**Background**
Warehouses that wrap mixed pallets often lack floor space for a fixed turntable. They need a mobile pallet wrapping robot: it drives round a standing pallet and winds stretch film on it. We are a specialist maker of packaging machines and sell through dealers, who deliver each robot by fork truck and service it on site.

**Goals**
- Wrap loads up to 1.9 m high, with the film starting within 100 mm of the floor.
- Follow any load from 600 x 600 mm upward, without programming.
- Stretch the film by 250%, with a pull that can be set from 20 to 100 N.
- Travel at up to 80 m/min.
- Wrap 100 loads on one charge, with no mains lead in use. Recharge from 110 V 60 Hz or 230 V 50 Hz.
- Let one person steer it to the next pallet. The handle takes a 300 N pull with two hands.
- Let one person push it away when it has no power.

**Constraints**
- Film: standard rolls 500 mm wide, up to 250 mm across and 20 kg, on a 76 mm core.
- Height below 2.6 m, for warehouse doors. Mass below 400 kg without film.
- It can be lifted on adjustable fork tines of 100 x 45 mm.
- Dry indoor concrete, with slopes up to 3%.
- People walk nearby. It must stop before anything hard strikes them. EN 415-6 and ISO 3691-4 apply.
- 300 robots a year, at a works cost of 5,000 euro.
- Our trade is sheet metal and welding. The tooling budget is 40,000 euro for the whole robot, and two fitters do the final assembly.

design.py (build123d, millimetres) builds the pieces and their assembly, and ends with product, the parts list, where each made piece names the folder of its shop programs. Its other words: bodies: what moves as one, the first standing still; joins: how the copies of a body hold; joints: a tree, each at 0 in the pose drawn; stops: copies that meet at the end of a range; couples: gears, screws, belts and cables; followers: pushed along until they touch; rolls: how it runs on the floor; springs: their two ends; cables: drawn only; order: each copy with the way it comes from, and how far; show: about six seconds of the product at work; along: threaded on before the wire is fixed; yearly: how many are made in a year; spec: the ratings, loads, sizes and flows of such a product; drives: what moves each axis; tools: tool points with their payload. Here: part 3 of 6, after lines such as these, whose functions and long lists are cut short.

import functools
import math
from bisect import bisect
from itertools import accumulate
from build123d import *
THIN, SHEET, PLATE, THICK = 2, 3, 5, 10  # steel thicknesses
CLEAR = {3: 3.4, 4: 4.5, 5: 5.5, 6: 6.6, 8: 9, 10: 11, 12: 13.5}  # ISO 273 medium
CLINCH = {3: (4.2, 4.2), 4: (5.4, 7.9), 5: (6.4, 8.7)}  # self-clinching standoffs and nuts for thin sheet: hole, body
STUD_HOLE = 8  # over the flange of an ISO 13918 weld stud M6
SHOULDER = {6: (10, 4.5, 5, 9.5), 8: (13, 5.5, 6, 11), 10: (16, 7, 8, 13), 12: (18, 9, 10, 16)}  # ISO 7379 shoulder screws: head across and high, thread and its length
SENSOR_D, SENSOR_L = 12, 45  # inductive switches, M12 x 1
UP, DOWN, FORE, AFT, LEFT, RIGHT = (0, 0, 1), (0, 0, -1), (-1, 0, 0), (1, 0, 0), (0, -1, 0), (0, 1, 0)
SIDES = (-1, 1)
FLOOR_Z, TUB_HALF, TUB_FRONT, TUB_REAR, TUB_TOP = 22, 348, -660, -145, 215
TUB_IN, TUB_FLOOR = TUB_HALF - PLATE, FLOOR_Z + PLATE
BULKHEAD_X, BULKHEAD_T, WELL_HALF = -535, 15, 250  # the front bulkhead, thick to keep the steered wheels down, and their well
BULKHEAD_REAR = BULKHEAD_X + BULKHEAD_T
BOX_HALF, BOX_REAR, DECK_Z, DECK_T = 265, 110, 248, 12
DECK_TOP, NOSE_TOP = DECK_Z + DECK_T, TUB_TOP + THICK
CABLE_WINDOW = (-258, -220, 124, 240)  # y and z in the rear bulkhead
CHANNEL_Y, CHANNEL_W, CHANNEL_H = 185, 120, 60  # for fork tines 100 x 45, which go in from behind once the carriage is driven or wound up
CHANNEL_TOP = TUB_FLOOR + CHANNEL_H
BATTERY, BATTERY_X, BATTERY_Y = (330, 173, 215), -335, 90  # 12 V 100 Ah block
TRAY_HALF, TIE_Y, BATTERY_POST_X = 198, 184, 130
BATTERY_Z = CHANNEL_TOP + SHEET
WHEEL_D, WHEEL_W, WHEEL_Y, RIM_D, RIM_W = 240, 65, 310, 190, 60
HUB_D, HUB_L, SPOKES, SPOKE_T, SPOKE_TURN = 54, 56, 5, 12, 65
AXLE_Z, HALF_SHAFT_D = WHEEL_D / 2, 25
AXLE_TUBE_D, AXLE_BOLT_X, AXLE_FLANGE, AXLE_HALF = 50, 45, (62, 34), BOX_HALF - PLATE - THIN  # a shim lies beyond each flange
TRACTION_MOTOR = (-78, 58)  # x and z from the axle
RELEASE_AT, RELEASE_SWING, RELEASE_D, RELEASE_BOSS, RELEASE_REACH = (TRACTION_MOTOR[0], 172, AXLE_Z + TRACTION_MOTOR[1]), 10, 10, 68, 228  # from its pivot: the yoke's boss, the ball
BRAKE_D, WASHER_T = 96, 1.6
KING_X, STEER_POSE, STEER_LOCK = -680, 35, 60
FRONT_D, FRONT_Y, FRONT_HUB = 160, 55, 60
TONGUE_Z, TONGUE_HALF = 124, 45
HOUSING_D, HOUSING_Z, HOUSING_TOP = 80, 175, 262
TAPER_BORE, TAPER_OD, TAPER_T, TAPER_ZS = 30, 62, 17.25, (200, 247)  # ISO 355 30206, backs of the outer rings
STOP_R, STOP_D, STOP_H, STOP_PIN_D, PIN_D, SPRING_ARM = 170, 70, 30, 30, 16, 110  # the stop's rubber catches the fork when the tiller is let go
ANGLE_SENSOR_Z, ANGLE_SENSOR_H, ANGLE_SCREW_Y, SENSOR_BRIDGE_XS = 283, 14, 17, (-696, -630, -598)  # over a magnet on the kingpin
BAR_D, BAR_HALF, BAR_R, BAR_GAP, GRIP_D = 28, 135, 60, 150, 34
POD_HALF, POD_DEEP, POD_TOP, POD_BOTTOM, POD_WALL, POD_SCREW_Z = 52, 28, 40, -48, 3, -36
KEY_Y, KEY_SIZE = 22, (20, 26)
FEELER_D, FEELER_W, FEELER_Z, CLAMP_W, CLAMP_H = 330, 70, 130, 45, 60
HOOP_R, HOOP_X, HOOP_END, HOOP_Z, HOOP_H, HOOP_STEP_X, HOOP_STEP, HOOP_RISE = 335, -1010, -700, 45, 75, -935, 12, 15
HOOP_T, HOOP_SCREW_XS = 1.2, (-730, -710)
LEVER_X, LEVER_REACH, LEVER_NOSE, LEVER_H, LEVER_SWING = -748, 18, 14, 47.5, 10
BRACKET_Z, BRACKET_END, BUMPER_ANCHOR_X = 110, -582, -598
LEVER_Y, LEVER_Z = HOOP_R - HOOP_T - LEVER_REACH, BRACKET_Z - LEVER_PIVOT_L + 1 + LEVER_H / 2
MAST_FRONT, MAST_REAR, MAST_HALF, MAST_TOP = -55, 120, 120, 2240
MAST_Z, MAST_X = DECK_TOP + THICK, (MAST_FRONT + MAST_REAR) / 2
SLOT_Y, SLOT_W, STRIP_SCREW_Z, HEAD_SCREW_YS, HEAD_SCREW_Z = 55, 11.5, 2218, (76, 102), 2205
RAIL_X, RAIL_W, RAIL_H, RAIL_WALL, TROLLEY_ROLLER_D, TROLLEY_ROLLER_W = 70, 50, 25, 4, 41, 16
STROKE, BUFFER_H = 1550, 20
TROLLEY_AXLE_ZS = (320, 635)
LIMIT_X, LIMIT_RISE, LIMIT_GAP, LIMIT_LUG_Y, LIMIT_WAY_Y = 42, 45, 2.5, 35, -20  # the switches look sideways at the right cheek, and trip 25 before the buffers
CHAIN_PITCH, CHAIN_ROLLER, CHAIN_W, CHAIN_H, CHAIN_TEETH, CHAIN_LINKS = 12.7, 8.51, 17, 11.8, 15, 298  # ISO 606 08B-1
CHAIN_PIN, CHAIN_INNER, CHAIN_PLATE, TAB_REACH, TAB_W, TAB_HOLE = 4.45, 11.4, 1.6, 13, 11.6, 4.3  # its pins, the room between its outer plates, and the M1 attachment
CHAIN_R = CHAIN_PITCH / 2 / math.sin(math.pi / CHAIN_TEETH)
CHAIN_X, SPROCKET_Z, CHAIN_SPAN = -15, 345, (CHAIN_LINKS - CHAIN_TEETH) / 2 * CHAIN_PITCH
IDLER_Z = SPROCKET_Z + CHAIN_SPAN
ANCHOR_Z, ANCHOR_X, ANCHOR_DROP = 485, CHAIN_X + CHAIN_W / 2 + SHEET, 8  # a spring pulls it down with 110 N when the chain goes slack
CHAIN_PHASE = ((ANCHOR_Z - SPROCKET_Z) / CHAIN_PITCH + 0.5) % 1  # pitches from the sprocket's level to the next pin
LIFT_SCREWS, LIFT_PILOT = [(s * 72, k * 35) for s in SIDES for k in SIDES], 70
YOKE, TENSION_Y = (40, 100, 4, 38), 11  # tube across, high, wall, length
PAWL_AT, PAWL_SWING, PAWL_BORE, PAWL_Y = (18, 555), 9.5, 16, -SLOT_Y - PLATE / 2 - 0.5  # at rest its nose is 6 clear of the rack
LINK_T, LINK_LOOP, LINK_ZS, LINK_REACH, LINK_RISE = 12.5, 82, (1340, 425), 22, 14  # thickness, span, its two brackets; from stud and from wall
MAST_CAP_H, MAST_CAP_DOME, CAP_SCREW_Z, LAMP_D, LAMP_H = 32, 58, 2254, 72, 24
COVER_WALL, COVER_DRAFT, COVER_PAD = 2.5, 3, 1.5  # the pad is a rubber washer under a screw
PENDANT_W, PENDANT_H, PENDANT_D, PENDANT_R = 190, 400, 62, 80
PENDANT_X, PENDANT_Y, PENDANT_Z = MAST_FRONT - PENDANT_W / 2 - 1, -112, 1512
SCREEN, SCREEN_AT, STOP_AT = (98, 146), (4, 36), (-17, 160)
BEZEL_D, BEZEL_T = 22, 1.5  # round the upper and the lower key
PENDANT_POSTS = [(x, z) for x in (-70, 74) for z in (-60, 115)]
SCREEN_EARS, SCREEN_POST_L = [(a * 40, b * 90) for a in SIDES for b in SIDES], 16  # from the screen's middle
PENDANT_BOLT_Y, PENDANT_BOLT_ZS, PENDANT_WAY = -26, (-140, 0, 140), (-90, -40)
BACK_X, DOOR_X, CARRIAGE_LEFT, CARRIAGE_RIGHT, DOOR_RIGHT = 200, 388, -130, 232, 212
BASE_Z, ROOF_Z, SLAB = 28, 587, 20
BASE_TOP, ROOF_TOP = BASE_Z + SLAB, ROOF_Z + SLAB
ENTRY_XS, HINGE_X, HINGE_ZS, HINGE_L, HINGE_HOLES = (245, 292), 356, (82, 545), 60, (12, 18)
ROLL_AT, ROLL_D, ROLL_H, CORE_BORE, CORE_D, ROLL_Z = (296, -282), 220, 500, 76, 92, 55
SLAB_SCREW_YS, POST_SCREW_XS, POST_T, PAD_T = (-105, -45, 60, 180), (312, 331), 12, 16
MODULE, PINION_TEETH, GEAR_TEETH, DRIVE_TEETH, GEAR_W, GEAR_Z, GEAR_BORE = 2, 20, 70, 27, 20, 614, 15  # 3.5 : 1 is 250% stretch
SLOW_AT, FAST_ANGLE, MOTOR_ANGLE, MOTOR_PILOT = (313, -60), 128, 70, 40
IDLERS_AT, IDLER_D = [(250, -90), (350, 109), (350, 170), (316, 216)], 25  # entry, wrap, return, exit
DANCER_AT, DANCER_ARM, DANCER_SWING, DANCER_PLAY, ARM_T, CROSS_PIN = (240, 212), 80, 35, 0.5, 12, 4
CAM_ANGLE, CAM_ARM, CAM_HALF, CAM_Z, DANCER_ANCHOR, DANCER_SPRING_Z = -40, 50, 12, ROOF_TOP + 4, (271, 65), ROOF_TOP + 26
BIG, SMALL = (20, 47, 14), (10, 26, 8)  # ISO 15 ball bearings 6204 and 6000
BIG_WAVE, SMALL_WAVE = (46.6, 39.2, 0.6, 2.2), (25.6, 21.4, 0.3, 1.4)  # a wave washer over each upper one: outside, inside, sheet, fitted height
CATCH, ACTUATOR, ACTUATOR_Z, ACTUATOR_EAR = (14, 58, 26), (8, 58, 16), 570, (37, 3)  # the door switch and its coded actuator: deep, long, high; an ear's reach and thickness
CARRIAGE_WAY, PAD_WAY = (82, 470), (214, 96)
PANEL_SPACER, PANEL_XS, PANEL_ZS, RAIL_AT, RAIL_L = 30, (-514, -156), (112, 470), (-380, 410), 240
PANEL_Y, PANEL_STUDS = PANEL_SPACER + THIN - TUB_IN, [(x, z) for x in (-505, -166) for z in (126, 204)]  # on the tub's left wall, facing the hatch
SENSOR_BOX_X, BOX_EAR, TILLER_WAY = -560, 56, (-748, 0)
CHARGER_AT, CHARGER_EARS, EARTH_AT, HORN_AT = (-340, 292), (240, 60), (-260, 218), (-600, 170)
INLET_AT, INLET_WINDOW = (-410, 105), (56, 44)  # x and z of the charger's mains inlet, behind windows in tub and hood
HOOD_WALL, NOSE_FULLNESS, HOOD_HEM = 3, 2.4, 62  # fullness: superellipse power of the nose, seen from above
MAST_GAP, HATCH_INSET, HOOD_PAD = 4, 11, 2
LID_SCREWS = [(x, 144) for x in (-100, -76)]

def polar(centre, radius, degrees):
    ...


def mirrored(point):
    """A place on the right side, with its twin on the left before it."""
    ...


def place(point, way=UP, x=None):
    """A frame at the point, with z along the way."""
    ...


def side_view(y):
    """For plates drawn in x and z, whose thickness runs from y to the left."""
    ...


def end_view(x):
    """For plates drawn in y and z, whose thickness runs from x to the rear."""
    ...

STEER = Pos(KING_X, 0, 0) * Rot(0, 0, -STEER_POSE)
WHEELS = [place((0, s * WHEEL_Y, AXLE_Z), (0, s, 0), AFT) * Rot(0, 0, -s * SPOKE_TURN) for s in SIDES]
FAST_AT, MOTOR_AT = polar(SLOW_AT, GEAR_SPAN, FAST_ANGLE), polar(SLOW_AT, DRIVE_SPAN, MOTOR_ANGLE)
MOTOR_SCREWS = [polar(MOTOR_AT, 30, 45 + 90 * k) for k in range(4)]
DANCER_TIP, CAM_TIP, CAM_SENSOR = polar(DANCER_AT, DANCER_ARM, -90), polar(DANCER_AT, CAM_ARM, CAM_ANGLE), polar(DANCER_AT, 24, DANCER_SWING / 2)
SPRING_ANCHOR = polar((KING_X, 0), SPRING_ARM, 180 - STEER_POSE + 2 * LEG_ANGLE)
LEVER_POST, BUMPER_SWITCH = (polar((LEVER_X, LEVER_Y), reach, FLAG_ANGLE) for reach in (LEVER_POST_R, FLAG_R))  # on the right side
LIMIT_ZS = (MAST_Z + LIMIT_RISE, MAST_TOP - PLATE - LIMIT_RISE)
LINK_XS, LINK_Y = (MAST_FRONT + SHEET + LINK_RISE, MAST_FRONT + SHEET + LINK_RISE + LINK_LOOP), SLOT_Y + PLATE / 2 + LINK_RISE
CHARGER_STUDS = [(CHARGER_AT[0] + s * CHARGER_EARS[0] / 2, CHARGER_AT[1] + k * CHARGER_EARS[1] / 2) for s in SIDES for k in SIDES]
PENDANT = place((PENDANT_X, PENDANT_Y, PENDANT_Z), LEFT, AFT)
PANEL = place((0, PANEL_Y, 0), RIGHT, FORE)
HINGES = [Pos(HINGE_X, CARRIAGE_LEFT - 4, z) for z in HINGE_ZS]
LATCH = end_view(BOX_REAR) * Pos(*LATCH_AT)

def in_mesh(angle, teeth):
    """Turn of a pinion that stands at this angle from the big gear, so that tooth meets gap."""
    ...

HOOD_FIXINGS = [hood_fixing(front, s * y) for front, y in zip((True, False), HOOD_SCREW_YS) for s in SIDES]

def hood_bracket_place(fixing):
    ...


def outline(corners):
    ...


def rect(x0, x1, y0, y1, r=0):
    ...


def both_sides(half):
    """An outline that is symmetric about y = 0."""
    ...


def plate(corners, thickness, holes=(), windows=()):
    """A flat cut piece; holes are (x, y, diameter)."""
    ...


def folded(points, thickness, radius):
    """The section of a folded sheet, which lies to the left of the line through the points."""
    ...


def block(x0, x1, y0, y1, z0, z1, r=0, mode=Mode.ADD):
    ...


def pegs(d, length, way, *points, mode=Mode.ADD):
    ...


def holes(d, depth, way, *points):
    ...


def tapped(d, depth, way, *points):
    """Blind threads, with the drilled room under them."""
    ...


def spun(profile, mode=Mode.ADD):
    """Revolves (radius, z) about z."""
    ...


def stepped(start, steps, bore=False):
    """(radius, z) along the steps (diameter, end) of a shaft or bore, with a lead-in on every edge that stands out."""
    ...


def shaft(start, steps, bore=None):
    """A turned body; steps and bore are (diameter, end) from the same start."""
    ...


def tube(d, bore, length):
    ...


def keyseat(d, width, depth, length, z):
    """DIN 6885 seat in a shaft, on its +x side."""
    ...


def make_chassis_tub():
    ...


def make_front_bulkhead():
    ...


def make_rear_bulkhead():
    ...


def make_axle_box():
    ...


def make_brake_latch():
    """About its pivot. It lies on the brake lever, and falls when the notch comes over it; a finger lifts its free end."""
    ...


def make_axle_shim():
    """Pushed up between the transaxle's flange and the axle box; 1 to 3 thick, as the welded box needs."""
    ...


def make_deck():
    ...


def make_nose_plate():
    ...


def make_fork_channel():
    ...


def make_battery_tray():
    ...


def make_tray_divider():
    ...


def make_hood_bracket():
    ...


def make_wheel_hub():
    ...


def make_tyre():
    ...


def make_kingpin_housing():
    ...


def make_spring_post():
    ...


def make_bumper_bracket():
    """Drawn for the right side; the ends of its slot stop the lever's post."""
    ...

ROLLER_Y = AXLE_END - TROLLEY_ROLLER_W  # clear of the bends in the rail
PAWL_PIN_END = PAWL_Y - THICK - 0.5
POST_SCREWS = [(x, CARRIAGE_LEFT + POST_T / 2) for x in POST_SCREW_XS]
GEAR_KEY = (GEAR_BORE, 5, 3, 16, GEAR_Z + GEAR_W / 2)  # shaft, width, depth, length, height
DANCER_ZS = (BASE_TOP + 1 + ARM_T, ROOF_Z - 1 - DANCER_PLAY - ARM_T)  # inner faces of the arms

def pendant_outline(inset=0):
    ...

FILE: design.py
def make_pendant_back():
    w, h, corners = PENDANT_W / 2 + 1, PENDANT_H / 2, pendant_outline()
    with BuildPart() as back:
        extrude(side_view(h) * folded([(w, -42), (w, 0), (-w, 0)], SHEET, SHEET), 2 * h, LEFT)
        extrude(Pos(0, 0, 1) * outline([corners[0], (w + 1, -h), (w + 1, h), corners[3]]), 50, DOWN, mode=Mode.INTERSECT)
        holes(CLEAR[5], SHEET, DOWN, *[(x, y, 0) for x, y in PENDANT_POSTS])
        holes(CLEAR[6], SHEET, FORE, *[(w, z, PENDANT_Y + PENDANT_D - PENDANT_BOLT_Y) for z in PENDANT_BOLT_ZS])
    return back.part


# ======== Standard parts. Screws in metal that have no lock nut go in with medium threadlocker.
BUTTON_HEAD = {3: (5.7, 1.65, 2), 4: (7.6, 2.2, 2.5), 5: (9.5, 2.75, 3), 6: (10.5, 3.3, 4), 8: (14, 4.4, 5), 10: (17.5, 5.5, 6)}  # ISO 7380: across, high, key
CAP_HEAD = {4: (7, 3), 5: (8.5, 4), 6: (10, 5), 8: (13, 6)}  # ISO 4762: across, key
FLANGE_NUT = {4: (7, 4.6, 10, 0.8), 6: (10, 6, 14.2, 1.1)}  # DIN 6923: flats, high, flange, its thickness
WELD_NUT = {6: (10, 5)}  # DIN 928: across, high
HEXAGON = {4: (7, 2.8, 3.2, 5), 6: (10, 4, 5.2, 7), 8: (13, 5.3, 6.8, 9.2), 10: (16, 6.4, 8.4, 11.4), 12: (18, 7.5, 10.8, 14.4)}  # flats; bolt head, nut, lock nut


def hexagon(flats, z0, z1, mode=Mode.ADD, centre=(0, 0)):
    extrude(Pos(0, 0, z0) * outline([polar(centre, flats / math.sqrt(3), 60 * k) for k in range(6)]), z1 - z0, UP, mode=mode)


@functools.cache
def button_screw(d, length):
    across, high, key = BUTTON_HEAD[d]
    with BuildPart() as screw:
        spun([(0, -length), (d / 2, -length), (d / 2, 0), (across / 2, 0), (across / 2, 0.2 * high), (0.36 * across, 0.75 * high), (0.22 * across, high), (0, high)])
        hexagon(key, 0.4 * high, high, Mode.SUBTRACT)
    return screw.part


@functools.cache
def cap_screw(d, length):
    across, key = CAP_HEAD[d]
    with BuildPart() as screw:
        spun([(0, -length), (d / 2, -length), (d / 2, 0), (across / 2, 0), (across / 2, 0.9 * d), (across / 2 - 0.1 * d, d), (0, d)])
        hexagon(key, 0.45 * d, d, Mode.SUBTRACT)
    return screw.part


@functools.cache
def hex_bolt(d, length):
    with BuildPart() as bolt:
        hexagon(HEXAGON[d][0], 0, HEXAGON[d][1])
        pegs(d, length, DOWN, (0, 0, 0))
    return bolt.part


def nut(d, lock=False):
    flats, _, high, locked = HEXAGON[d]
    with BuildPart() as piece:
        hexagon(flats, 0, high)
        if lock:
            pegs(0.92 * flats, locked, UP, (0, 0, 0))
        holes(d, locked, UP, (0, 0, 0))
    return piece.part


def rod(d, length):
    with BuildPart() as piece:
        pegs(d, length, DOWN, (0, 0, 0))
    return piece.part


def dowel(d, length):
    with BuildPart() as pin:
        shaft(0, [(d, length)])
    return pin.part


@functools.cache
def flange_nut(d):
    flats, high, flange, edge = FLANGE_NUT[d]
    with BuildPart() as piece:
        hexagon(flats, 0, high)
        pegs(flange, edge, UP, (0, 0, 0))
        holes(d, high, UP, (0, 0, 0))
    return piece.part


@functools.cache
def clinch_nut(d):
    shank, body = CLINCH[d]
    with BuildPart() as piece:
        spun([(d / 2, -0.9), (shank / 2, -0.9), (shank / 2, 0), (body / 2, 0), (body / 2, 2), (d / 2, 2)])
    return piece.part


def clinch_stud(d, length):
    with BuildPart() as stud:
        pegs(d, length, UP, (0, 0, 0))
    return stud.part


@functools.cache
def weld_nut(d):
    across, high = WELD_NUT[d]
    return plate(rect(-across / 2, across / 2, -across / 2, across / 2), high, [(0, 0, d)])


WELD_STUD_M = 6  # thread, major diameter
WELD_STUD_PITCH = 1  # thread pitch
WELD_STUD_L = 16  # length from the sheet, flange included
WELD_STUD_FLANGE = 7.5  # flange diameter
WELD_STUD_H = 1  # flange thickness, 0.7 to 1.4


def make_weld_stud_stud():
    up = (Align.CENTER, Align.CENTER, Align.MIN)
    with BuildPart() as stud:
        Cylinder(WELD_STUD_FLANGE / 2, WELD_STUD_H, align=up)
        chamfer(stud.edges().group_by(Axis.Z)[-1], 0.25 * WELD_STUD_H)
        Cylinder(WELD_STUD_M / 2 - 0.33 * WELD_STUD_PITCH, 2, align=up)  # plain neck, where the rolled thread runs out
        with Locations((0, 0, 2)):
            Cylinder(WELD_STUD_M / 2, WELD_STUD_L - 2, align=up)  # the thread, at its major diameter
        chamfer(stud.edges().group_by(Axis.Z)[-1], 0.6 * WELD_STUD_PITCH)
    return stud.part


RIVET_NUT_D = 4  # thread
RIVET_NUT_BODY = 5.9  # body diameter
RIVET_NUT_HEAD = 9  # head diameter
RIVET_NUT_HT = 1  # head thickness
RIVET_NUT_L = 11  # whole length before setting
RIVET_NUT_TL = 4.5  # threaded length, at the far end
RIVET_NUT_NECK = 4.7  # bore of the thin-walled neck


def make_rivet_nut_nut():
    with BuildPart() as nut:
        Cylinder(RIVET_NUT_HEAD / 2, RIVET_NUT_HT, align=(Align.CENTER, Align.CENTER, Align.MIN))
        Cylinder(RIVET_NUT_BODY / 2, RIVET_NUT_L - RIVET_NUT_HT, align=(Align.CENTER, Align.CENTER, Align.MAX))
        chamfer(nut.faces().sort_by(Axis.Z)[0].edges(), 0.4)
        with Locations((0, 0, (RIVET_NUT_HT - RIVET_NUT_L) / 2 - 0.3)):
            with PolarLocations(RIVET_NUT_BODY / 2, 24):  # straight knurl
                Box(0.3, 0.06 * RIVET_NUT_BODY, RIVET_NUT_L - RIVET_NUT_HT - 0.6, mode=Mode.SUBTRACT)
        Cylinder(RIVET_NUT_D / 2, 3 * RIVET_NUT_L, mode=Mode.SUBTRACT)
        with Locations((0, 0, RIVET_NUT_HT - RIVET_NUT_L + RIVET_NUT_TL)):  # the neck that folds
            Cylinder(RIVET_NUT_NECK / 2, RIVET_NUT_L, align=(Align.CENTER, Align.CENTER, Align.MIN), mode=Mode.SUBTRACT)
    return nut.part


@functools.cache
def shoulder_screw(d, length):
    across, high, thread, reach = SHOULDER[d]
    with BuildPart() as screw:
        shaft(-length - reach, [(thread, -length), (d, 0), (across, high)])
        hexagon(d / 2, 0.4 * high, high, Mode.SUBTRACT)
    return screw.part


def spring_pin(length):  # ISO 8752
    wall, lead, slot = 0.8, 0.75, 0.48
    with BuildPart() as pin:
        with Locations((0, 0, -length / 2)):
            Cylinder(CROSS_PIN / 2, length)
            chamfer(pin.edges().filter_by(GeomType.CIRCLE), lead, 0.5 * wall)
            Cylinder(CROSS_PIN / 2 - wall, length, mode=Mode.SUBTRACT)
        with Locations((0, -CROSS_PIN / 2, -length / 2)):
            Box(slot, CROSS_PIN, length, mode=Mode.SUBTRACT)
    return pin.part


def wave_washer(outside, inside, sheet, high):
    """Three waves, at its fitted height."""
    wave, turns = (high - sheet) / 2, [math.radians(10 * i) for i in range(36)]
    edges = [Edge.make_spline([(d / 2 * math.cos(a), d / 2 * math.sin(a), wave + wave * math.cos(3 * a)) for a in turns], periodic=True) for d in (inside, outside)]
    with BuildPart() as washer:
        extrude(Face.make_surface_from_curves(*edges), amount=sheet, dir=UP)
    return washer.part


def make_panel_spacer():
    with BuildPart() as spacer:
        hexagon(10, 0, PANEL_SPACER)
        holes(6, PANEL_SPACER, UP, (0, 0, 0))
        holes(STUD_HOLE, 2, UP, (0, 0, 0))
    return spacer.part


def make_set_collar():  # DIN 705 A
    with BuildPart() as collar:
        shaft(0, [(32, 14)], [(20, 14)])
        holes(6, 16, AFT, (0, 0, 7))
    return collar.part


def parallel_key(width, high, length):
    with BuildPart() as key:
        with BuildSketch():
            SlotOverall(length, width)
        extrude(amount=high)
        chamfer(key.faces().sort_by(Axis.Z)[0].edges() + key.faces().sort_by(Axis.Z)[-1].edges(), 0.3)
    return key.part


def bearing_ring(size, outer):
    bore, outside, width = size
    race, play = (bore + 0.32 * (outside - bore)) / 2, 0.1 if outer else 0
    track = [(race + play, width), *[(race + play - deep, width / 2 + s * (width / 8 - play)) for deep, s in ((0, 1), (0.4, 1), (0.4, -1), (0, -1))], (race + play, 0)]
    with BuildPart() as ring:
        spun((stepped(0, [(outside, width)]) if outer else stepped(0, [(bore, width)], True)) + track)
    return ring.part


TAPER_ROLLER_BEARING_BORE = 30  # bore
TAPER_ROLLER_BEARING_OD = 62  # outside diameter
TAPER_ROLLER_BEARING_T = 17.25  # width in all, back to back
TAPER_ROLLER_BEARING_B = 16  # width of the inner ring
TAPER_ROLLER_BEARING_CW = 14  # width of the outer ring
TAPER_ROLLER_BEARING_RI = 1  # inner ring: corner radius at the back, smallest
TAPER_ROLLER_BEARING_RO = 1.0  # outer ring: corner radius at the back, smallest
TAPER_ROLLER_BEARING_ROLLER = 7.5  # roller diameter, middle
TAPER_ROLLER_BEARING_N = 16  # rollers
TAPER_ROLLER_BEARING_ANGLE = 13.856  # outer raceway from the axis
TAPER_ROLLER_BEARING_LEAN = 11.927  # roller axis from the shaft's axis
TAPER_ROLLER_BEARING_APEX = -100.123  # height where the cones meet
TAPER_ROLLER_BEARING_S = 111.295  # from there to the roller's middle


def make_taper_roller_bearing_outer_ring():
    slope = math.tan(math.radians(TAPER_ROLLER_BEARING_ANGLE))
    with BuildPart() as ring:
        Cylinder(TAPER_ROLLER_BEARING_OD / 2, TAPER_ROLLER_BEARING_CW, align=(Align.CENTER, Align.CENTER, Align.MIN))
        fillet(ring.edges().filter_by(GeomType.CIRCLE).sort_by(Axis.Z)[0], TAPER_ROLLER_BEARING_RO)
        Cone(0.04 - TAPER_ROLLER_BEARING_APEX * slope, 0.04 + (TAPER_ROLLER_BEARING_CW - TAPER_ROLLER_BEARING_APEX) * slope, TAPER_ROLLER_BEARING_CW, align=(Align.CENTER, Align.CENTER, Align.MIN), mode=Mode.SUBTRACT)
    return ring.part

def make_taper_roller_bearing_inner_ring():
    half = math.radians(TAPER_ROLLER_BEARING_ANGLE - TAPER_ROLLER_BEARING_LEAN)  # the roller's own taper
    slope = math.tan(math.radians(TAPER_ROLLER_BEARING_LEAN) - half)
    long = 0.68 * TAPER_ROLLER_BEARING_B
    low, high = TAPER_ROLLER_BEARING_T - 0.87 * TAPER_ROLLER_BEARING_B, TAPER_ROLLER_BEARING_T - 0.19 * TAPER_ROLLER_BEARING_B  # the raceway lies between two ribs
    r_low, r_high = (low - TAPER_ROLLER_BEARING_APEX) * slope + 0.05, (high - TAPER_ROLLER_BEARING_APEX) * slope + 0.05
    cage = (TAPER_ROLLER_BEARING_BORE + TAPER_ROLLER_BEARING_OD) / 4 + 0.2 * TAPER_ROLLER_BEARING_ROLLER
    flare = 0.41 * TAPER_ROLLER_BEARING_B * math.tan(math.radians(TAPER_ROLLER_BEARING_LEAN))
    with BuildPart() as ring:
        with Locations((0, 0, (low + high) / 2)):
            Cone(cage - flare, cage + flare, 0.82 * TAPER_ROLLER_BEARING_B)
            Cone(cage - flare - 0.12 * TAPER_ROLLER_BEARING_ROLLER, cage + flare - 0.12 * TAPER_ROLLER_BEARING_ROLLER, 0.82 * TAPER_ROLLER_BEARING_B, mode=Mode.SUBTRACT)
        with Locations(*[Rot(0, 0, 360 * k / TAPER_ROLLER_BEARING_N) * Pos(0, 0, TAPER_ROLLER_BEARING_APEX) * Rot(0, TAPER_ROLLER_BEARING_LEAN, 0) * Pos(0, 0, TAPER_ROLLER_BEARING_S) for k in range(TAPER_ROLLER_BEARING_N)]):
            Cone((TAPER_ROLLER_BEARING_S - long / 2) * math.tan(half), (TAPER_ROLLER_BEARING_S + long / 2) * math.tan(half), long)
        with BuildSketch(Plane.XZ):
            Polygon((TAPER_ROLLER_BEARING_BORE / 2, TAPER_ROLLER_BEARING_T - TAPER_ROLLER_BEARING_B), (r_low + 0.12 * TAPER_ROLLER_BEARING_ROLLER, TAPER_ROLLER_BEARING_T - TAPER_ROLLER_BEARING_B), (r_low + 0.12 * TAPER_ROLLER_BEARING_ROLLER, low), (r_low, low), (r_high, high),
                    (r_high + 0.35 * TAPER_ROLLER_BEARING_ROLLER, high), (r_high + 0.35 * TAPER_ROLLER_BEARING_ROLLER, TAPER_ROLLER_BEARING_T), (TAPER_ROLLER_BEARING_BORE / 2, TAPER_ROLLER_BEARING_T), align=None)
        revolve(axis=Axis.Z)
        fillet(ring.edges().filter_by(GeomType.CIRCLE).group_by(Axis.Z)[-1].sort_by(SortBy.RADIUS)[0], TAPER_ROLLER_BEARING_RI)
    return ring.part


def make_kingpin_nut():
    with BuildPart() as piece:
        shaft(0, [(45, 7)], [(30, 7)])
        with PolarLocations(22.5, 4):
            Box(4, 5, 20, mode=Mode.SUBTRACT)
    return piece.part


def make_kingpin_seal():
    with BuildPart() as seal:
        spun([(TAPER_OD / 2, 0), (TAPER_OD / 2, 7), (28, 7), (28, 2), (23, 2), (23, 6), (20, 6), (20, 4), (21, 0)])
    return seal.part


def make_dust_cap():
    with BuildPart() as cap:
        r = HOUSING_D / 2 - 0.3  # it is stretched on
        spun([(r, -12), (r + 2, -12), (r + 2, 2), (r - 6, 20, 4), (0, 20), (0, 18), (r - 7.5, 18), (r - 3, 0), (r, 0)])
    return cap.part


def make_buffer():
    with BuildPart() as buffer:
        shaft(-18, [(6, 0), (25, BUFFER_H)])
    return buffer.part


def flanged_bush(length):
    with BuildPart() as bush:
        spun([(6.02, 1), (10, 1), (10, 0), (7.02, 0), (7.02, 1 - length), (6.02, 1 - length)])
    return bush.part


def make_tube_plug():
    with BuildPart() as plug:
        r = BAR_D / 2
        ribs = [c for z in (-2, -5.5, -9) for c in ((r - 2.8, z), (r - 1.7, z), (r - 1.7, z - 1), (r - 2.8, z - 2.5))]
        spun([(0, 4), (r, 3, 2), (r, 0), (r - 2.8, 0), *ribs, (r - 4.3, -11.5), (r - 4.3, 0), (0, 0)])
    return plug.part


def make_star_knob():
    with BuildPart() as knob:
        shaft(-20, [(10, 0), (22, 14), (50, 30)])
        with PolarLocations(28, 6):
            Cylinder(8, 70, mode=Mode.SUBTRACT)
    return knob.part


def hinge_leaf(s):
    """s = -1: the fixed leaf with the pin and two knuckles."""
    third = HINGE_L / 6
    with BuildPart() as leaf:
        block(s * 4.3, s * 20, 2, 4, -HINGE_L / 2, HINGE_L / 2)
        for z0, z1 in ((-3 * third, -third), (third, 3 * third)) if s < 0 else ((0.1 - third, third - 0.1),):
            pegs(7.8, z1 - z0, UP, (0, 0, z0))
            block(s * 2.2, s * 5, 2, 4, z0, z1)
        pegs(4 if s < 0 else 4.1, HINGE_L, UP, (0, 0, -HINGE_L / 2), mode=Mode.ADD if s < 0 else Mode.SUBTRACT)
        holes(CLEAR[4], 2, RIGHT, *[(s * HINGE_HOLES[0], 2, k * HINGE_HOLES[1]) for k in SIDES])
    return leaf.part


def make_disc_springs():
    """Six in series, each pressed from 1.25 to 1 high."""
    with BuildPart() as stack:
        spun([(4.1, 0), *[c for z in (0, 2, 4) for c in ((8, z + 0.1), (8, z + 1.9), (6, z + 2))][:-1], (4.1, 6)])
    return stack.part


def grommet(hole, bore, sheet):
    with BuildPart() as ring:
        flange = hole / 2 + 2.5
        spun([(bore / 2, 2), (flange, 2, 0.8), (flange, 0), (hole / 2, 0), (hole / 2, -sheet), (hole / 2 + 1, -sheet), (hole / 2 - 0.5, -sheet - 2), (bore / 2, -sheet - 2)])
    return ring.part


def make_edge_trim():
    y0, y1, z0, z1 = CABLE_WINDOW
    with BuildPart() as trim:
        block(y0, y1, z0, z1, 0, PLATE, 6)
        for low in (-1.5, PLATE):
            block(y0 - 1.5, y1 + 1.5, z0 - 1.5, z1 + 1.5, low, low + 1.5, 7.5)
        block(y0 + 1.5, y1 - 1.5, z0 + 1.5, z1 - 1.5, -1.5, PLATE + 1.5, 4.5, Mode.SUBTRACT)
    return trim.part


def make_chain_bracket():
    """The end of the energy chain, about its stud; the chain runs along y."""
    with BuildPart() as bracket:
        block(-LINK_REACH, 9, -9, 9, 0, 3, 2)
        block(-LINK_REACH - 13, -LINK_REACH + 13, -15, 15, 0, 2 * LINK_RISE - 1)
        block(-LINK_REACH - 11.5, -LINK_REACH + 11.5, -15, 15, LINK_RISE - 11.5, LINK_RISE + 11.5, mode=Mode.SUBTRACT)
        holes(STUD_HOLE, 3, UP, (0, 0, 0))
    return bracket.part


def cable_holder(size):
    """Its sticky back lies on y = 0."""
    return plate(rect(-size / 2, size / 2, 0, size, 2), 12, windows=[rect(1.5 - size / 2, size / 2 - 1.5, 3, size - 1.5, 2)])


def make_cable_bush():
    with BuildPart() as bush:
        spun([(2.5, 1.5), (5.5, 1.5), (5.5, 0), (4.1, 0), (4.1, 1 - BAR_D), (3.5, -BAR_D), (2.5, -BAR_D)])
    return bush.part


def make_lid_buffer():
    with BuildPart() as buffer:
        extrude(side_view(8) * outline([(-1.6, 5), (-1.6, -3, 2), (4.8, -3, 2), (4.8, 5), (3.7, 5), (3, 0), (0, 0), (0.5, 5)]), 16, LEFT)
    return buffer.part


def make_transaxle():
    """Gear case with differential, axle tubes and flanges, about the axle."""
    mx, mz = TRACTION_MOTOR
    with BuildPart() as case:
        pegs(AXLE_TUBE_D, 2 * BOX_HALF, RIGHT, (0, -BOX_HALF, 0))
        pegs(160, 80, RIGHT, (0, -110, 0))
        pegs(116, 80, RIGHT, (mx, -110, mz))
        pegs(80, 130, RIGHT, (0, -125, 0))
        for s in SIDES:
            extrude(side_view(s * AXLE_HALF) * outline(rect(-AXLE_FLANGE[0], AXLE_FLANGE[0], -AXLE_FLANGE[1], AXLE_FLANGE[1], 16)), 14, (0, -s, 0))
            holes(10, 14, (0, -s, 0), *[(k * AXLE_BOLT_X, s * AXLE_HALF, 0) for k in SIDES])
            holes(30.1, 205, (0, -s, 0), (0, s * BOX_HALF, 0))
    return case.part


def make_traction_motor():
    with BuildPart() as motor:
        shaft(0, [(112, 14), (106, 160), (112, 176)])
        block(-20, 20, -70, -50, 120, 160, 4)  # terminal box
    return motor.part


def make_traction_brake():
    with BuildPart() as brake:
        shaft(0, [(BRAKE_D, 38), (56, 56)])  # brake, and the encoder behind it
    return brake.part


def make_brake_yoke():
    """The stirrup of the hand release, about its two pivots on the brake's rim."""
    r = BRAKE_D / 2
    with BuildPart() as yoke:
        with BuildSketch(Plane.XZ):
            Circle(r + 7)
            Circle(r + 3, mode=Mode.SUBTRACT)
            with Locations((-8, 0)):
                Rectangle(BRAKE_D, 2 * BRAKE_D, align=(Align.MAX, Align.CENTER), mode=Mode.SUBTRACT)
        extrude(amount=8, both=True)
        for s in SIDES:
            pegs(8, 5, (0, 0, s), (0, 0, s * r))
        pegs(14, RELEASE_BOSS - r - 4, FORE, (RELEASE_BOSS, 0, 0))
        tapped(8, 10, FORE, (RELEASE_BOSS, 0, 0))
    return yoke.part


def make_brake_lever():
    length = RELEASE_REACH - RELEASE_BOSS
    with BuildPart() as lever:
        shaft(-9, [(8, 0), (RELEASE_D, length)])
        with Locations((0, 0, length)):
            Sphere(15)
    return lever.part


def make_half_shaft():
    """About the wheel's middle, z outward."""
    end = HUB_L / 2 - 1
    with BuildPart() as piece:
        shaft(BOX_HALF - WHEEL_Y - 205, [(30, -HUB_L / 2), (HALF_SHAFT_D - 0.02, end)])
        keyseat(HALF_SHAFT_D, 8, 4, 40, 0)
        tapped(10, 22, DOWN, (0, 0, end))
    return piece.part


def make_front_wheel():
    with BuildPart() as wheel:
        half = [(23.6, 0.5), (28.5, 0.5), (28.5, 27), (64, 27), (64, 5), (70, 5)]
        spun(half + [(r, FRONT_HUB - z) for r, z in reversed(half)])
    return wheel.part


def make_front_tread():
    with BuildPart() as tread:
        spun([(70, 5), (FRONT_D / 2, 5, 3), (FRONT_D / 2, FRONT_HUB - 5, 3), (70, FRONT_HUB - 5)])
    return tread.part


def wheel_bearings(length):
    with BuildPart() as bearings:
        half = [(10, 0), (13, 0), (13, 0.5), (23.5, 0.5), (23.5, 14.5), (12.5, 14.5)]
        spun(half + [(r, length - z) for r, z in reversed(half)])
    return bearings.part


def make_feeler_centre():
    with BuildPart() as centre:
        half = [(23.6, 0.5), (30, 0.5), (30, 32), (92, 32), (96, 8), (100, 8)]
        spun(half + [(r, FEELER_W - z) for r, z in reversed(half)])
    return centre.part


def make_feeler_tyre():
    with BuildPart() as tyre:
        spun([(100, 8), (112, 0, 10), (FEELER_D / 2, 0, 24), (FEELER_D / 2, FEELER_W, 24), (112, FEELER_W, 10), (100, FEELER_W - 8)])
    return tyre.part


def make_lift_motor():
    """The flange lies on x = 0, the output points along +x, and the worm and motor stand upright beside it."""
    with BuildPart() as motor:
        extrude(end_view(-10) * outline(rect(-85, 85, -48, 48, 10)), 10, AFT)
        extrude(end_view(-82) * outline(rect(-42, 60, -48, 52, 12)), 72, AFT)
        pegs(LIFT_PILOT, 6, AFT, (0, 0, 0))
        for d, z0, z1 in ((60, 52, 66), (76, 66, 216), (44, 216, 236)):
            pegs(d, z1 - z0, UP, (-46, 32, z0))
        hexagon(8, z1 - 10, z1, Mode.SUBTRACT, (-46, 32))  # a key in the worm shaft's end winds the carriage off the fork mouths without power
        holes(CLEAR[8], 10, FORE, *[(0, y, z) for y, z in LIFT_SCREWS])
        holes(20.1, 66, FORE, (6, 0, 0))
    return motor.part


def make_lift_shaft():
    """In the sprocket's frame."""
    with BuildPart() as piece:
        shaft(-4, [(19.98, CHAIN_X - MAST_FRONT + THICK + 60)])
        keyseat(20, 6, 3.5, 20, 10)
    return piece.part


def sprocket_teeth():
    """08B-1."""
    r = CHAIN_ROLLER / 2 + 0.05
    with BuildSketch(Plane.XY.offset(-3.6)) as teeth:
        Circle(33.1)
        with PolarLocations(CHAIN_R, CHAIN_TEETH, start_angle=CHAIN_PHASE * 360 / CHAIN_TEETH):
            Circle(r, mode=Mode.SUBTRACT)
            Polygon((-1.6, -4), (4, -6.3), (4, 6.3), (-1.6, 4), align=None, mode=Mode.SUBTRACT)
    return teeth.sketch


def make_lift_sprocket():
    with BuildPart() as sprocket:
        extrude(sprocket_teeth(), 7.2, UP)
        pegs(45, 20.8, UP, (0, 0, 3.6))
        holes(20, 30, UP, (0, 0, -4))
        block(0, 12.8, -3, 3, -4, 26, mode=Mode.SUBTRACT)
        holes(6, 14, LEFT, (0, 23, 16))
    return sprocket.part


def make_idler_sprocket():
    with BuildPart() as sprocket:
        extrude(sprocket_teeth(), 7.2, UP)
        pegs(40, 12, UP, (0, 0, -6))
        holes(22.1, 12, UP, (0, 0, -6))
    return sprocket.part


def make_lift_chain():
    """In the sprocket's frame, the idler toward +y; the plates are drawn as two bands."""
    pins = []
    for k in range(CHAIN_LINKS):
        run, wrap = CHAIN_SPAN / CHAIN_PITCH, CHAIN_TEETH / 2
        s = (k + CHAIN_PHASE) % (run + wrap)
        x, y = (CHAIN_R, s * CHAIN_PITCH) if s < run else polar((0, CHAIN_SPAN), CHAIN_R, (s - run) * 360 / CHAIN_TEETH)
        pins.append((x, y) if k + CHAIN_PHASE < run + wrap else (-x, CHAIN_SPAN - y))
    with BuildPart() as chain:
        with BuildSketch(Plane.XY.offset(-CHAIN_W / 2), Plane.XY.offset(3.9)):
            with Locations((0, CHAIN_SPAN / 2)):
                SlotCenterToCenter(CHAIN_SPAN, 2 * CHAIN_R + CHAIN_H, rotation=90)
                SlotCenterToCenter(CHAIN_SPAN, 2 * CHAIN_R - CHAIN_H, rotation=90, mode=Mode.SUBTRACT)
        extrude(amount=CHAIN_W / 2 - 3.9)
        pegs(CHAIN_ROLLER, 7.8, UP, *[(x, y, -3.9) for x, y in pins])
        middle = ANCHOR_Z - SPROCKET_Z
        for s in SIDES:  # where the connecting links lie
            block(CHAIN_R - CHAIN_H, CHAIN_R + CHAIN_H, middle - 2 * CHAIN_PITCH, middle + 2 * CHAIN_PITCH, s * (CHAIN_INNER / 2 - 0.05), s * CHAIN_W, mode=Mode.SUBTRACT)
        holes(CHAIN_PIN + 0.05, CHAIN_W, UP, *[(CHAIN_R, middle + k * CHAIN_PITCH, -CHAIN_W / 2) for k in (-1.5, -0.5, 0.5, 1.5)])
    return chain.part


def make_attachment_link():
    """ISO 606 08B connecting link with two straight M1 plates, about its middle; the tabs point along +y."""
    half, tab, top, rim = CHAIN_PITCH / 2, TAB_W / 2, TAB_REACH + 5.3, 5.4
    side = outline(both_sides([(top, tab, 2), (rim, tab), (rim, half + rim, 5), (-rim, half + rim, 5)]))
    with BuildPart() as link:
        for s in SIDES:
            extrude(end_view(s * CHAIN_INNER / 2) * side, CHAIN_PLATE, (s, 0, 0))
        pegs(CHAIN_PIN, CHAIN_W, AFT, *[(-CHAIN_W / 2, 0, s * half) for s in SIDES])
        holes(TAB_HOLE, CHAIN_W, AFT, (-CHAIN_W / 2, TAB_REACH, 0))
    return link.part


def make_stretch_motor():
    with BuildPart() as motor:
        shaft(-270, [(60, -250), (76, -90), (72, -84), (76, 0), (MOTOR_PILOT - 0.02, 4)])
        holes(BIG[0] + 0.1, 34, DOWN, (0, 0, 4))
        tapped(5, 12, DOWN, *[(x - MOTOR_AT[0], y - MOTOR_AT[1], 0) for x, y in MOTOR_SCREWS])
    return motor.part


def make_stretch_shaft():
    end = GEAR_Z + GEAR_W - 0.5
    with BuildPart() as piece:
        shaft(ROOF_Z - 30, [(BIG[0], GEAR_Z), (GEAR_BORE - 0.03, end)])
        keyseat(*GEAR_KEY)
        tapped(5, 10, DOWN, (0, 0, end))
    return piece.part


# ======== Bought electrics
def make_battery():
    l, w, h = BATTERY
    with BuildPart() as battery:
        block(-l / 2 + 2, l / 2 - 2, -w / 2 + 2, w / 2 - 2, 4, h - 25, 6)
        block(-l / 2 + 6, l / 2 - 6, -w / 2 + 6, w / 2 - 6, 0, 4, 6)
        block(-l / 2, l / 2, -w / 2, w / 2, h - 25, h, 8)
        pegs(20, 10, UP, *[(s * BATTERY_POST_X, 0, h) for s in SIDES])
        tapped(8, 14, DOWN, *[(s * BATTERY_POST_X, 0, h + 10) for s in SIDES])
    return battery.part


def make_charger_fuse():
    with BuildPart() as fuse:
        shaft(-12, [(8, 0), (22, 22)])
    return fuse.part


def boxed(w, h, deep, ear=0, screw=4):
    """A device on the panel, between two ears whose holes lie so far from its middle."""
    block(-w / 2, w / 2, -h / 2, h / 2, 0, deep, 3)
    if ear:
        block(-ear - 6, ear + 6, -9, 9, 0, 3, 3)
        holes(CLEAR[screw], 3, UP, *[(s * ear, 0, 0) for s in SIDES])


def make_traction_controller():
    with BuildPart() as unit:
        boxed(116, 84, 40, 66)
        pegs(10, 10, UP, *[(x, 26, 40) for x in (-42, -14, 14, 42)])  # M1, M2, B-, B+
        block(-30, 30, -36, -20, 40, 50)  # signal socket
    return unit.part


def make_contactor():
    with BuildPart() as unit:
        boxed(58, 70, 52, 38)
        pegs(10, 12, UP, *[(s * 15, 18, 52) for s in SIDES])
    return unit.part


def make_fuse():
    with BuildPart() as unit:
        boxed(52, 26, 28, 34)
    return unit.part


def make_field_terminals():
    with BuildPart() as unit:
        boxed(86, 44, 36, 48)
    return unit.part


def make_sensor_box():  # with its plugs
    with BuildPart() as unit:
        boxed(100, 40, 22, BOX_EAR)
        pegs(14, 14, UP, *[(k * 30, s * 10, 22) for k in SIDES for s in SIDES])
    return unit.part


def make_junction_box():  # with the plug of the carriage's cable
    with BuildPart() as unit:
        boxed(100, 40, 22, BOX_EAR)
        pegs(22, 12, DOWN, (0, 0, 0))
    return unit.part


def make_din_rail():  # EN 60715, 35 x 7.5
    with BuildPart() as rail:
        section = [(12.5, 1), (12.5, 7.5), (17.5, 7.5), (17.5, 6.5), (13.5, 6.5), (13.5, 0)]
        extrude(end_view(-RAIL_L / 2) * outline(section + [(-y, z) for y, z in reversed(section)]), RAIL_L, AFT)
        holes(CLEAR[4], 1, UP, *[(s * 112, 0, 0) for s in SIDES])
    return rail.part


def rail_device(w, h, deep):
    with BuildPart() as unit:
        block(-w / 2, w / 2, -h / 2, h / 2, 3.5, deep - 18)
        block(-w / 2, w / 2, -h / 2 + 16, h / 2 - 16, deep - 18, deep)
        block(-w, w, -17.5, 17.5, 6.5, 7.5, mode=Mode.SUBTRACT)
        block(-w, w, -16.9, 16.9, 0, 7, mode=Mode.SUBTRACT)
        holes(3, 6, DOWN, *[(x, s * (h / 2 - 8), deep - 18) for x in range(6 - int(w / 2), int(w / 2) - 4, 8) for s in SIDES])  # terminals
    return unit.part


def make_charger():
    (l, w), x, z = CHARGER_EARS, INLET_AT[0] - CHARGER_AT[0], INLET_AT[1] - TUB_FLOOR
    with BuildPart() as charger:
        block(-l / 2 - 10, l / 2 + 10, -w / 2 - 12, w / 2 + 12, 0, 3, 4)
        block(-l / 2 + 12, l / 2 - 12, -w / 2 - 12, w / 2 + 12, 3, 110)
        for k in range(-2, 3):
            block(-l / 2 + 80, l / 2, k * 14 - 4, k * 14 + 4, 98, 110, mode=Mode.SUBTRACT)  # fins
        extrude(side_view(w / 2 + 12) * outline(rect(x - 12, x + 12, z - 8, z + 8, 2)), 16, LEFT, mode=Mode.SUBTRACT)  # IEC 60320 C14 inlet
        holes(STUD_HOLE, 3, UP, *[(s * l / 2, k * w / 2, 0) for s in SIDES for k in SIDES])
    return charger.part


def make_angle_sensor():
    with BuildPart() as sensor:
        block(-12, 12, -ANGLE_SCREW_Y - 7, ANGLE_SCREW_Y + 7, 0, ANGLE_SENSOR_H, 6)
        tapped(4, 8, DOWN, *[(0, s * ANGLE_SCREW_Y, ANGLE_SENSOR_H) for s in SIDES])
    return sensor.part


def make_magnet_screw():
    with BuildPart() as screw:
        hexagon(13, 0, 4)
        pegs(8, 10, DOWN, (0, 0, 0))
    return screw.part


def make_horn():
    with BuildPart() as horn:
        shaft(-10, [(8, 0), (30, 10), (70, 38)])
        holes(24, 8, DOWN, (0, 0, 38))
    return horn.part


def make_sensor():
    """The face that senses is at z = 0, the body toward -z."""
    with BuildPart() as sensor:
        shaft(-SENSOR_L, [(9, 6 - SENSOR_L), (SENSOR_D, 0)])
    return sensor.part


def thin_nut(d, flats, high):
    with BuildPart() as piece:
        hexagon(flats, 0, high)
        holes(d, high, UP, (0, 0, 0))
    return piece.part


def panel_device(front, d, deep):
    """A fitting for a round hole: its profile in front of the panel, and its threaded body."""
    with BuildPart() as unit:
        spun([(0, -deep), (d / 2, -deep), (d / 2, 0), *front])
    return unit.part


def make_stop_body():
    return panel_device([(14.75, 0), (14.75, 11, 1.2), (9, 11), (9, 20), (0, 20)], 22, 46)


def make_stop_head():
    with BuildPart() as head:
        spun([(0, 20), (20, 20, 1.5), (20, 38, 9), (0, 39)])
    return head.part


def make_button():
    return panel_device([(12, 0), (12, 2), (10, 3), (9, 3), (9, 2.5), (8.5, 2.5), (8.5, 4, 1), (0, 4)], 19, 32)


def make_key():
    return panel_device([(6.5, 0), (6.5, 1.5), (4, 1.5), (4, 4, 1), (0, 4)], 10, 20)


def make_key_bezel():
    with BuildPart() as bezel:
        spun([(5.1, 0), (BEZEL_D / 2, 0), (BEZEL_D / 2, BEZEL_T, 1), (5.1, BEZEL_T)])
    return bezel.part


def make_knob():
    return panel_device([(14, 0), (14, 3), (12, 4), (11, 22, 2), (0, 22)], 10, 22)


def make_lamp():
    return panel_device([(LAMP_D / 2, 0), (LAMP_D / 2, LAMP_H - 4, 8), (0, LAMP_H)], 22, 22)


def make_isolator():
    with BuildPart() as switch:
        boxed(60, 60, 40, 36)
        pegs(30, 8, UP, (0, 6, 40))
        block(-5, 5, -16, 28, 48, 66, 3)
    return switch.part


def make_screen_case():
    with BuildPart() as case:
        block(-SCREEN[0] / 2 - 8, SCREEN[0] / 2 + 8, -SCREEN[1] / 2 - 10, SCREEN[1] / 2 + 10, -COVER_WALL - 28, -COVER_WALL, 3)
        seat_z = -COVER_WALL - SCREEN_POST_L
        for x, y in SCREEN_EARS:
            block(x - 6, x + 6, y - 10, y + 10, seat_z - 2, seat_z, 3)
            holes(CLEAR[4], 2, DOWN, (x, y, seat_z))
    return case.part


def make_screen_glass():
    with BuildPart() as glass:
        block(1 - SCREEN[0] / 2, SCREEN[0] / 2 - 1, 1 - SCREEN[1] / 2, SCREEN[1] / 2 - 1, -COVER_WALL, -0.5, 2)
    return glass.part


def make_tiller_key():
    w, l = KEY_SIZE[0] / 2, KEY_SIZE[1] / 2
    with BuildPart() as key:
        block(0.2 - w, w - 0.2, 0.2 - l, l - 0.2, -20, 0)
        block(-w - 1.5, w + 1.5, -l - 1.5, l + 1.5, -POD_WALL - 2.2, -POD_WALL - 0.2)
        block(-w - 2, w + 2, -l - 2, l + 2, 0, 3, 2)
    return key.part


def make_door_catch():
    deep, long, high = CATCH
    with BuildPart() as catch:
        block(-deep / 2, deep / 2, -long / 2, long / 2, -high, 0, 2)
        holes(CLEAR[4], high, DOWN, *[(0, s * 22, 0) for s in SIDES])
    return catch.part


def make_door_actuator():
    (deep, long, high), (ear, thick) = ACTUATOR, ACTUATOR_EAR
    with BuildPart() as actuator:
        block(-long / 2, long / 2, -high / 2, high / 2, 0, deep, 2)
        block(-ear - 7, ear + 7, -high / 2, high / 2, 0, thick, 4)
        holes(CLEAR[4], thick, UP, *[(s * ear, 0, 0) for s in SIDES])
    return actuator.part


def make_photocell():
    with BuildPart() as cell:
        block(-14, 0, -14, 22, -22, 22, 1)
        pegs(10, 3, RIGHT, (-7, 22, 8), (-7, 22, -8))
        holes(CLEAR[4], 14, FORE, *[(0, 0, s * 15) for s in SIDES])
    return cell.part


def make_safety_pad():
    (x, y), front, rear, left, right = ROLL_AT, BACK_X + 8, DOOR_X - 10, CARRIAGE_LEFT + 16, DOOR_RIGHT - 12
    corners = [(front, left, 8), (x - 32, left, 6), (x - 32, y - 33, 31), (x + 32, y - 33, 31), (x + 32, left - 22, 4), (x + 48, left - 22, 4), (x + 48, left, 4), (rear, left, 8), (rear, right, 8), (front, right, 8)]
    return plate(corners, PAD_T, [(x, y, 22), *[(*p, 13) for p in POST_SCREWS]])


def make_film():
    with BuildPart() as film:
        spun([(CORE_D / 2, 0), (ROLL_D / 2, 0, 4), (ROLL_D / 2, ROLL_H, 4), (CORE_D / 2, ROLL_H)])
    return film.part


# ======== Where the copies stand
def at(points, z=0, way=UP):
    return [place((x, y, z), way) for x, y in points]


def on_panel(points, out=0):
    return [PANEL * Pos(-x, z, out) for x, z in points]


def on_rail(x):
    return on_panel([(RAIL_AT[0] + x, RAIL_AT[1])])[0]


def on_pendant(points, out=0):
    return [PENDANT * Pos(x, z, out) for x, z in points]


OVER = Rot(180, 0, 0)
BEHIND = Pos(0, 0, -COVER_WALL) * OVER  # a nut behind a formed cover
SHELL = PENDANT * Pos(0, 0, -PENDANT_D)
MAST_CAP = Pos(MAST_X, 0, MAST_TOP)
LAMP = MAST_CAP * Pos(0, 0, MAST_CAP_DOME)
TAPERS = [place((KING_X, 0, z), way) for z, way in zip(TAPER_ZS, (DOWN, UP))]
LEVERS = at(mirrored((LEVER_X, LEVER_Y)), LEVER_Z)
LEVER_POSTS = at(mirrored(LEVER_POST), LEVER_Z + LEVER_H / 2)
HOOP_SCREWS = [place((x, s * HOOP_R, LEVER_Z), (0, s, 0)) for s in SIDES for x in HOOP_SCREW_XS]
TROLLEY_ROLLERS = [place((RAIL_X, s * ROLLER_Y, z), (0, s, 0)) for z in TROLLEY_AXLE_ZS for s in SIDES]
SIDE_SHIMS = [f * Pos(0, 0, TROLLEY_ROLLER_W) for f in TROLLEY_ROLLERS]
PAWL_END = place((PAWL_AT[0], PAWL_PIN_END, PAWL_AT[1]), LEFT)
IDLER = place((CHAIN_X, 0, IDLER_Z), FORE, RIGHT)
GEARS = [Pos(*SLOW_AT, 0), Pos(*FAST_AT, 0) * Rot(0, 0, in_mesh(FAST_ANGLE, PINION_TEETH)), Pos(*MOTOR_AT, 0) * Rot(0, 0, in_mesh(MOTOR_ANGLE, DRIVE_TEETH))]
ROLLERS = GEARS[:2]
BIG_BEARINGS = [Pos(*p, z) for z in (BASE_TOP - BIG[2], ROOF_Z) for p in (SLOW_AT, FAST_AT)]
SMALL_BEARINGS = [*[Pos(*p, z) for z in (BASE_TOP - SMALL[2], ROOF_Z) for p in IDLERS_AT], Pos(*DANCER_TIP, DANCER_ZS[0] - SMALL[2]), Pos(*DANCER_TIP, DANCER_ZS[1] - SMALL_WAVE[3])]
MOTOR_FACE = MAST_FRONT - THICK
SENSOR_BOX, JUNCTION_BOX = place((SENSOR_BOX_X, 0, NOSE_TOP), UP, RIGHT), place((BACK_X + SHEET, *CARRIAGE_WAY), AFT, UP)
# Each switch: the frame of its face, and how far behind that its lock nut sits. Bumper left and right, lift low and high, dancer.
LIMIT_Y, CAM_GAP = SLOT_Y - PLATE / 2 - LIMIT_GAP, 1.5
SENSORS = [*[(f, THICK) for f in at(mirrored(BUMPER_SWITCH), BRACKET_Z, DOWN)], *[(place((LIMIT_X, LIMIT_Y, z), RIGHT), LIMIT_Y - LIMIT_LUG_Y) for z in LIMIT_ZS],
           (place((*CAM_SENSOR, CAM_Z - CAM_GAP), UP), CAM_Z - CAM_GAP - ROOF_Z)]
HINGE_SCREWS = [h * place((s * HINGE_HOLES[0], 2, k * HINGE_HOLES[1]), LEFT) for s in SIDES for h in HINGES for k in SIDES]
HINGE_FEET = [(x, s * y) for s in SIDES for x, y in LID_SCREWS]
YOKE_TOP, TENSION_BOLTS, BUFFERS = IDLER_Z + YOKE[1] / 2, [(CHAIN_X, s * TENSION_Y) for s in SIDES], [(RAIL_X, s * SLOT_Y) for s in SIDES]
CLIPS = [place((MAST_FRONT + SHEET, LINK_Y + LINK_REACH, LINK_ZS[0]), AFT, RIGHT), place((LINK_XS[1] + LINK_REACH, SLOT_Y + PLATE / 2, LINK_ZS[1]), RIGHT, AFT)]
PANEL_FEET = on_panel(PANEL_STUDS, -THIN - PANEL_SPACER)
SCREEN_POSTS = [on_pendant([SCREEN_AT])[0] * Pos(x, y, -COVER_WALL - SCREEN_POST_L) for x, y in SCREEN_EARS]
BATTERY_POSTS = [BATTERY_X + s * BATTERY_POST_X for s in SIDES]

if __name__ == "__main__":
    assembly = Compound(children=[
        make_chassis_tub(),  # Chassis tub-1

        end_view(BULKHEAD_X) * make_front_bulkhead(),  # Front bulkhead-1
        end_view(TUB_REAR - PLATE) * make_rear_bulkhead(),  # Rear bulkhead-1
        make_axle_box(),  # Axle box-1
        Pos(0, 0, DECK_Z) * make_deck(),  # Deck-1
        Pos(0, 0, TUB_TOP) * make_nose_plate(),  # Nose plate-1
        *[Pos(BULKHEAD_REAR, s * CHANNEL_Y, TUB_FLOOR + CHANNEL_H / 2) * p for p in [make_fork_channel()] for s in SIDES],  # Fork channel
        Pos(BATTERY_X, 0, CHANNEL_TOP) * make_battery_tray(),  # Battery tray-1
        side_view(PLATE / 2) * Pos(BATTERY_X, BATTERY_Z) * make_tray_divider(),  # Tray divider-1
        Pos(KING_X, 0, 0) * make_kingpin_housing(),  # Kingpin housing-1
        *[f * p for p in [make_bumper_bracket()] for f in (Pos(0, 0, BRACKET_Z + THICK) * OVER, Pos(0, 0, BRACKET_Z))],  # Bumper bracket
        *[hood_bracket_place(f) * p for p in [make_hood_bracket()] for f in HOOD_FIXINGS],  # Hood bracket
        *[f * p for p in [make_spring_post()] for f in (place((*SPRING_ANCHOR, NOSE_TOP), DOWN), STEER * Pos(SPRING_ARM, 0, TONGUE_Z))],  # Spring post
        *[f * weld_nut(6) for f in at(mirrored((BATTERY_X, TIE_Y)), BATTERY_Z) + [h * Pos(0, 0, -HOOD_WALL - HOOD_PAD - SHEET) * OVER for h in HOOD_FIXINGS]],  # Chassis weld nut
        *[f * make_weld_stud_stud() for f in PANEL_FEET + at(CHARGER_STUDS, TUB_FLOOR) + at([EARTH_AT], CHANNEL_TOP)],  # Chassis stud

        Pos(0, 0, AXLE_Z) * make_transaxle(),  # Transaxle-1
        place((TRACTION_MOTOR[0], -30, AXLE_Z + TRACTION_MOTOR[1]), RIGHT, FORE) * make_traction_motor(),  # Traction motor-1
        place((TRACTION_MOTOR[0], 146, AXLE_Z + TRACTION_MOTOR[1]), RIGHT) * make_traction_brake(),  # Traction brake-1
        Pos(*RELEASE_AT) * make_brake_yoke(),  # Brake yoke-1
        Pos(*RELEASE_AT) * place((RELEASE_BOSS, 0, 0), AFT) * make_brake_lever(),  # Brake lever-1
        LATCH * tube(16, 8.4, WASHER_T),  # Latch washer-1
        LATCH * Pos(0, 0, WASHER_T) * make_brake_latch(),  # Brake latch-1
        LATCH * Pos(0, 0, 10) * shoulder_screw(8, 10),  # Latch pivot-1
        *[f * p for p in [make_half_shaft()] for f in WHEELS],  # Half shaft
        *[side_view(s * (AXLE_HALF + THIN / 2) + THIN / 2) * Pos(0, AXLE_Z) * p for p in [make_axle_shim()] for s in SIDES],  # Axle shim
        *[place((k * AXLE_BOLT_X, s * BOX_HALF, AXLE_Z), (0, s, 0)) * hex_bolt(10, 20) for s in SIDES for k in SIDES],  # Axle bolt
        *[f * place((HALF_SHAFT_D / 2 - 4, 0, 0), AFT, UP) * p for p in [parallel_key(8, 7, 40)] for f in WHEELS],  # Wheel key
        *[f * p for p in [make_wheel_hub()] for f in WHEELS],  # Wheel hub
        *[f * p for p in [make_tyre()] for f in WHEELS],  # Tyre
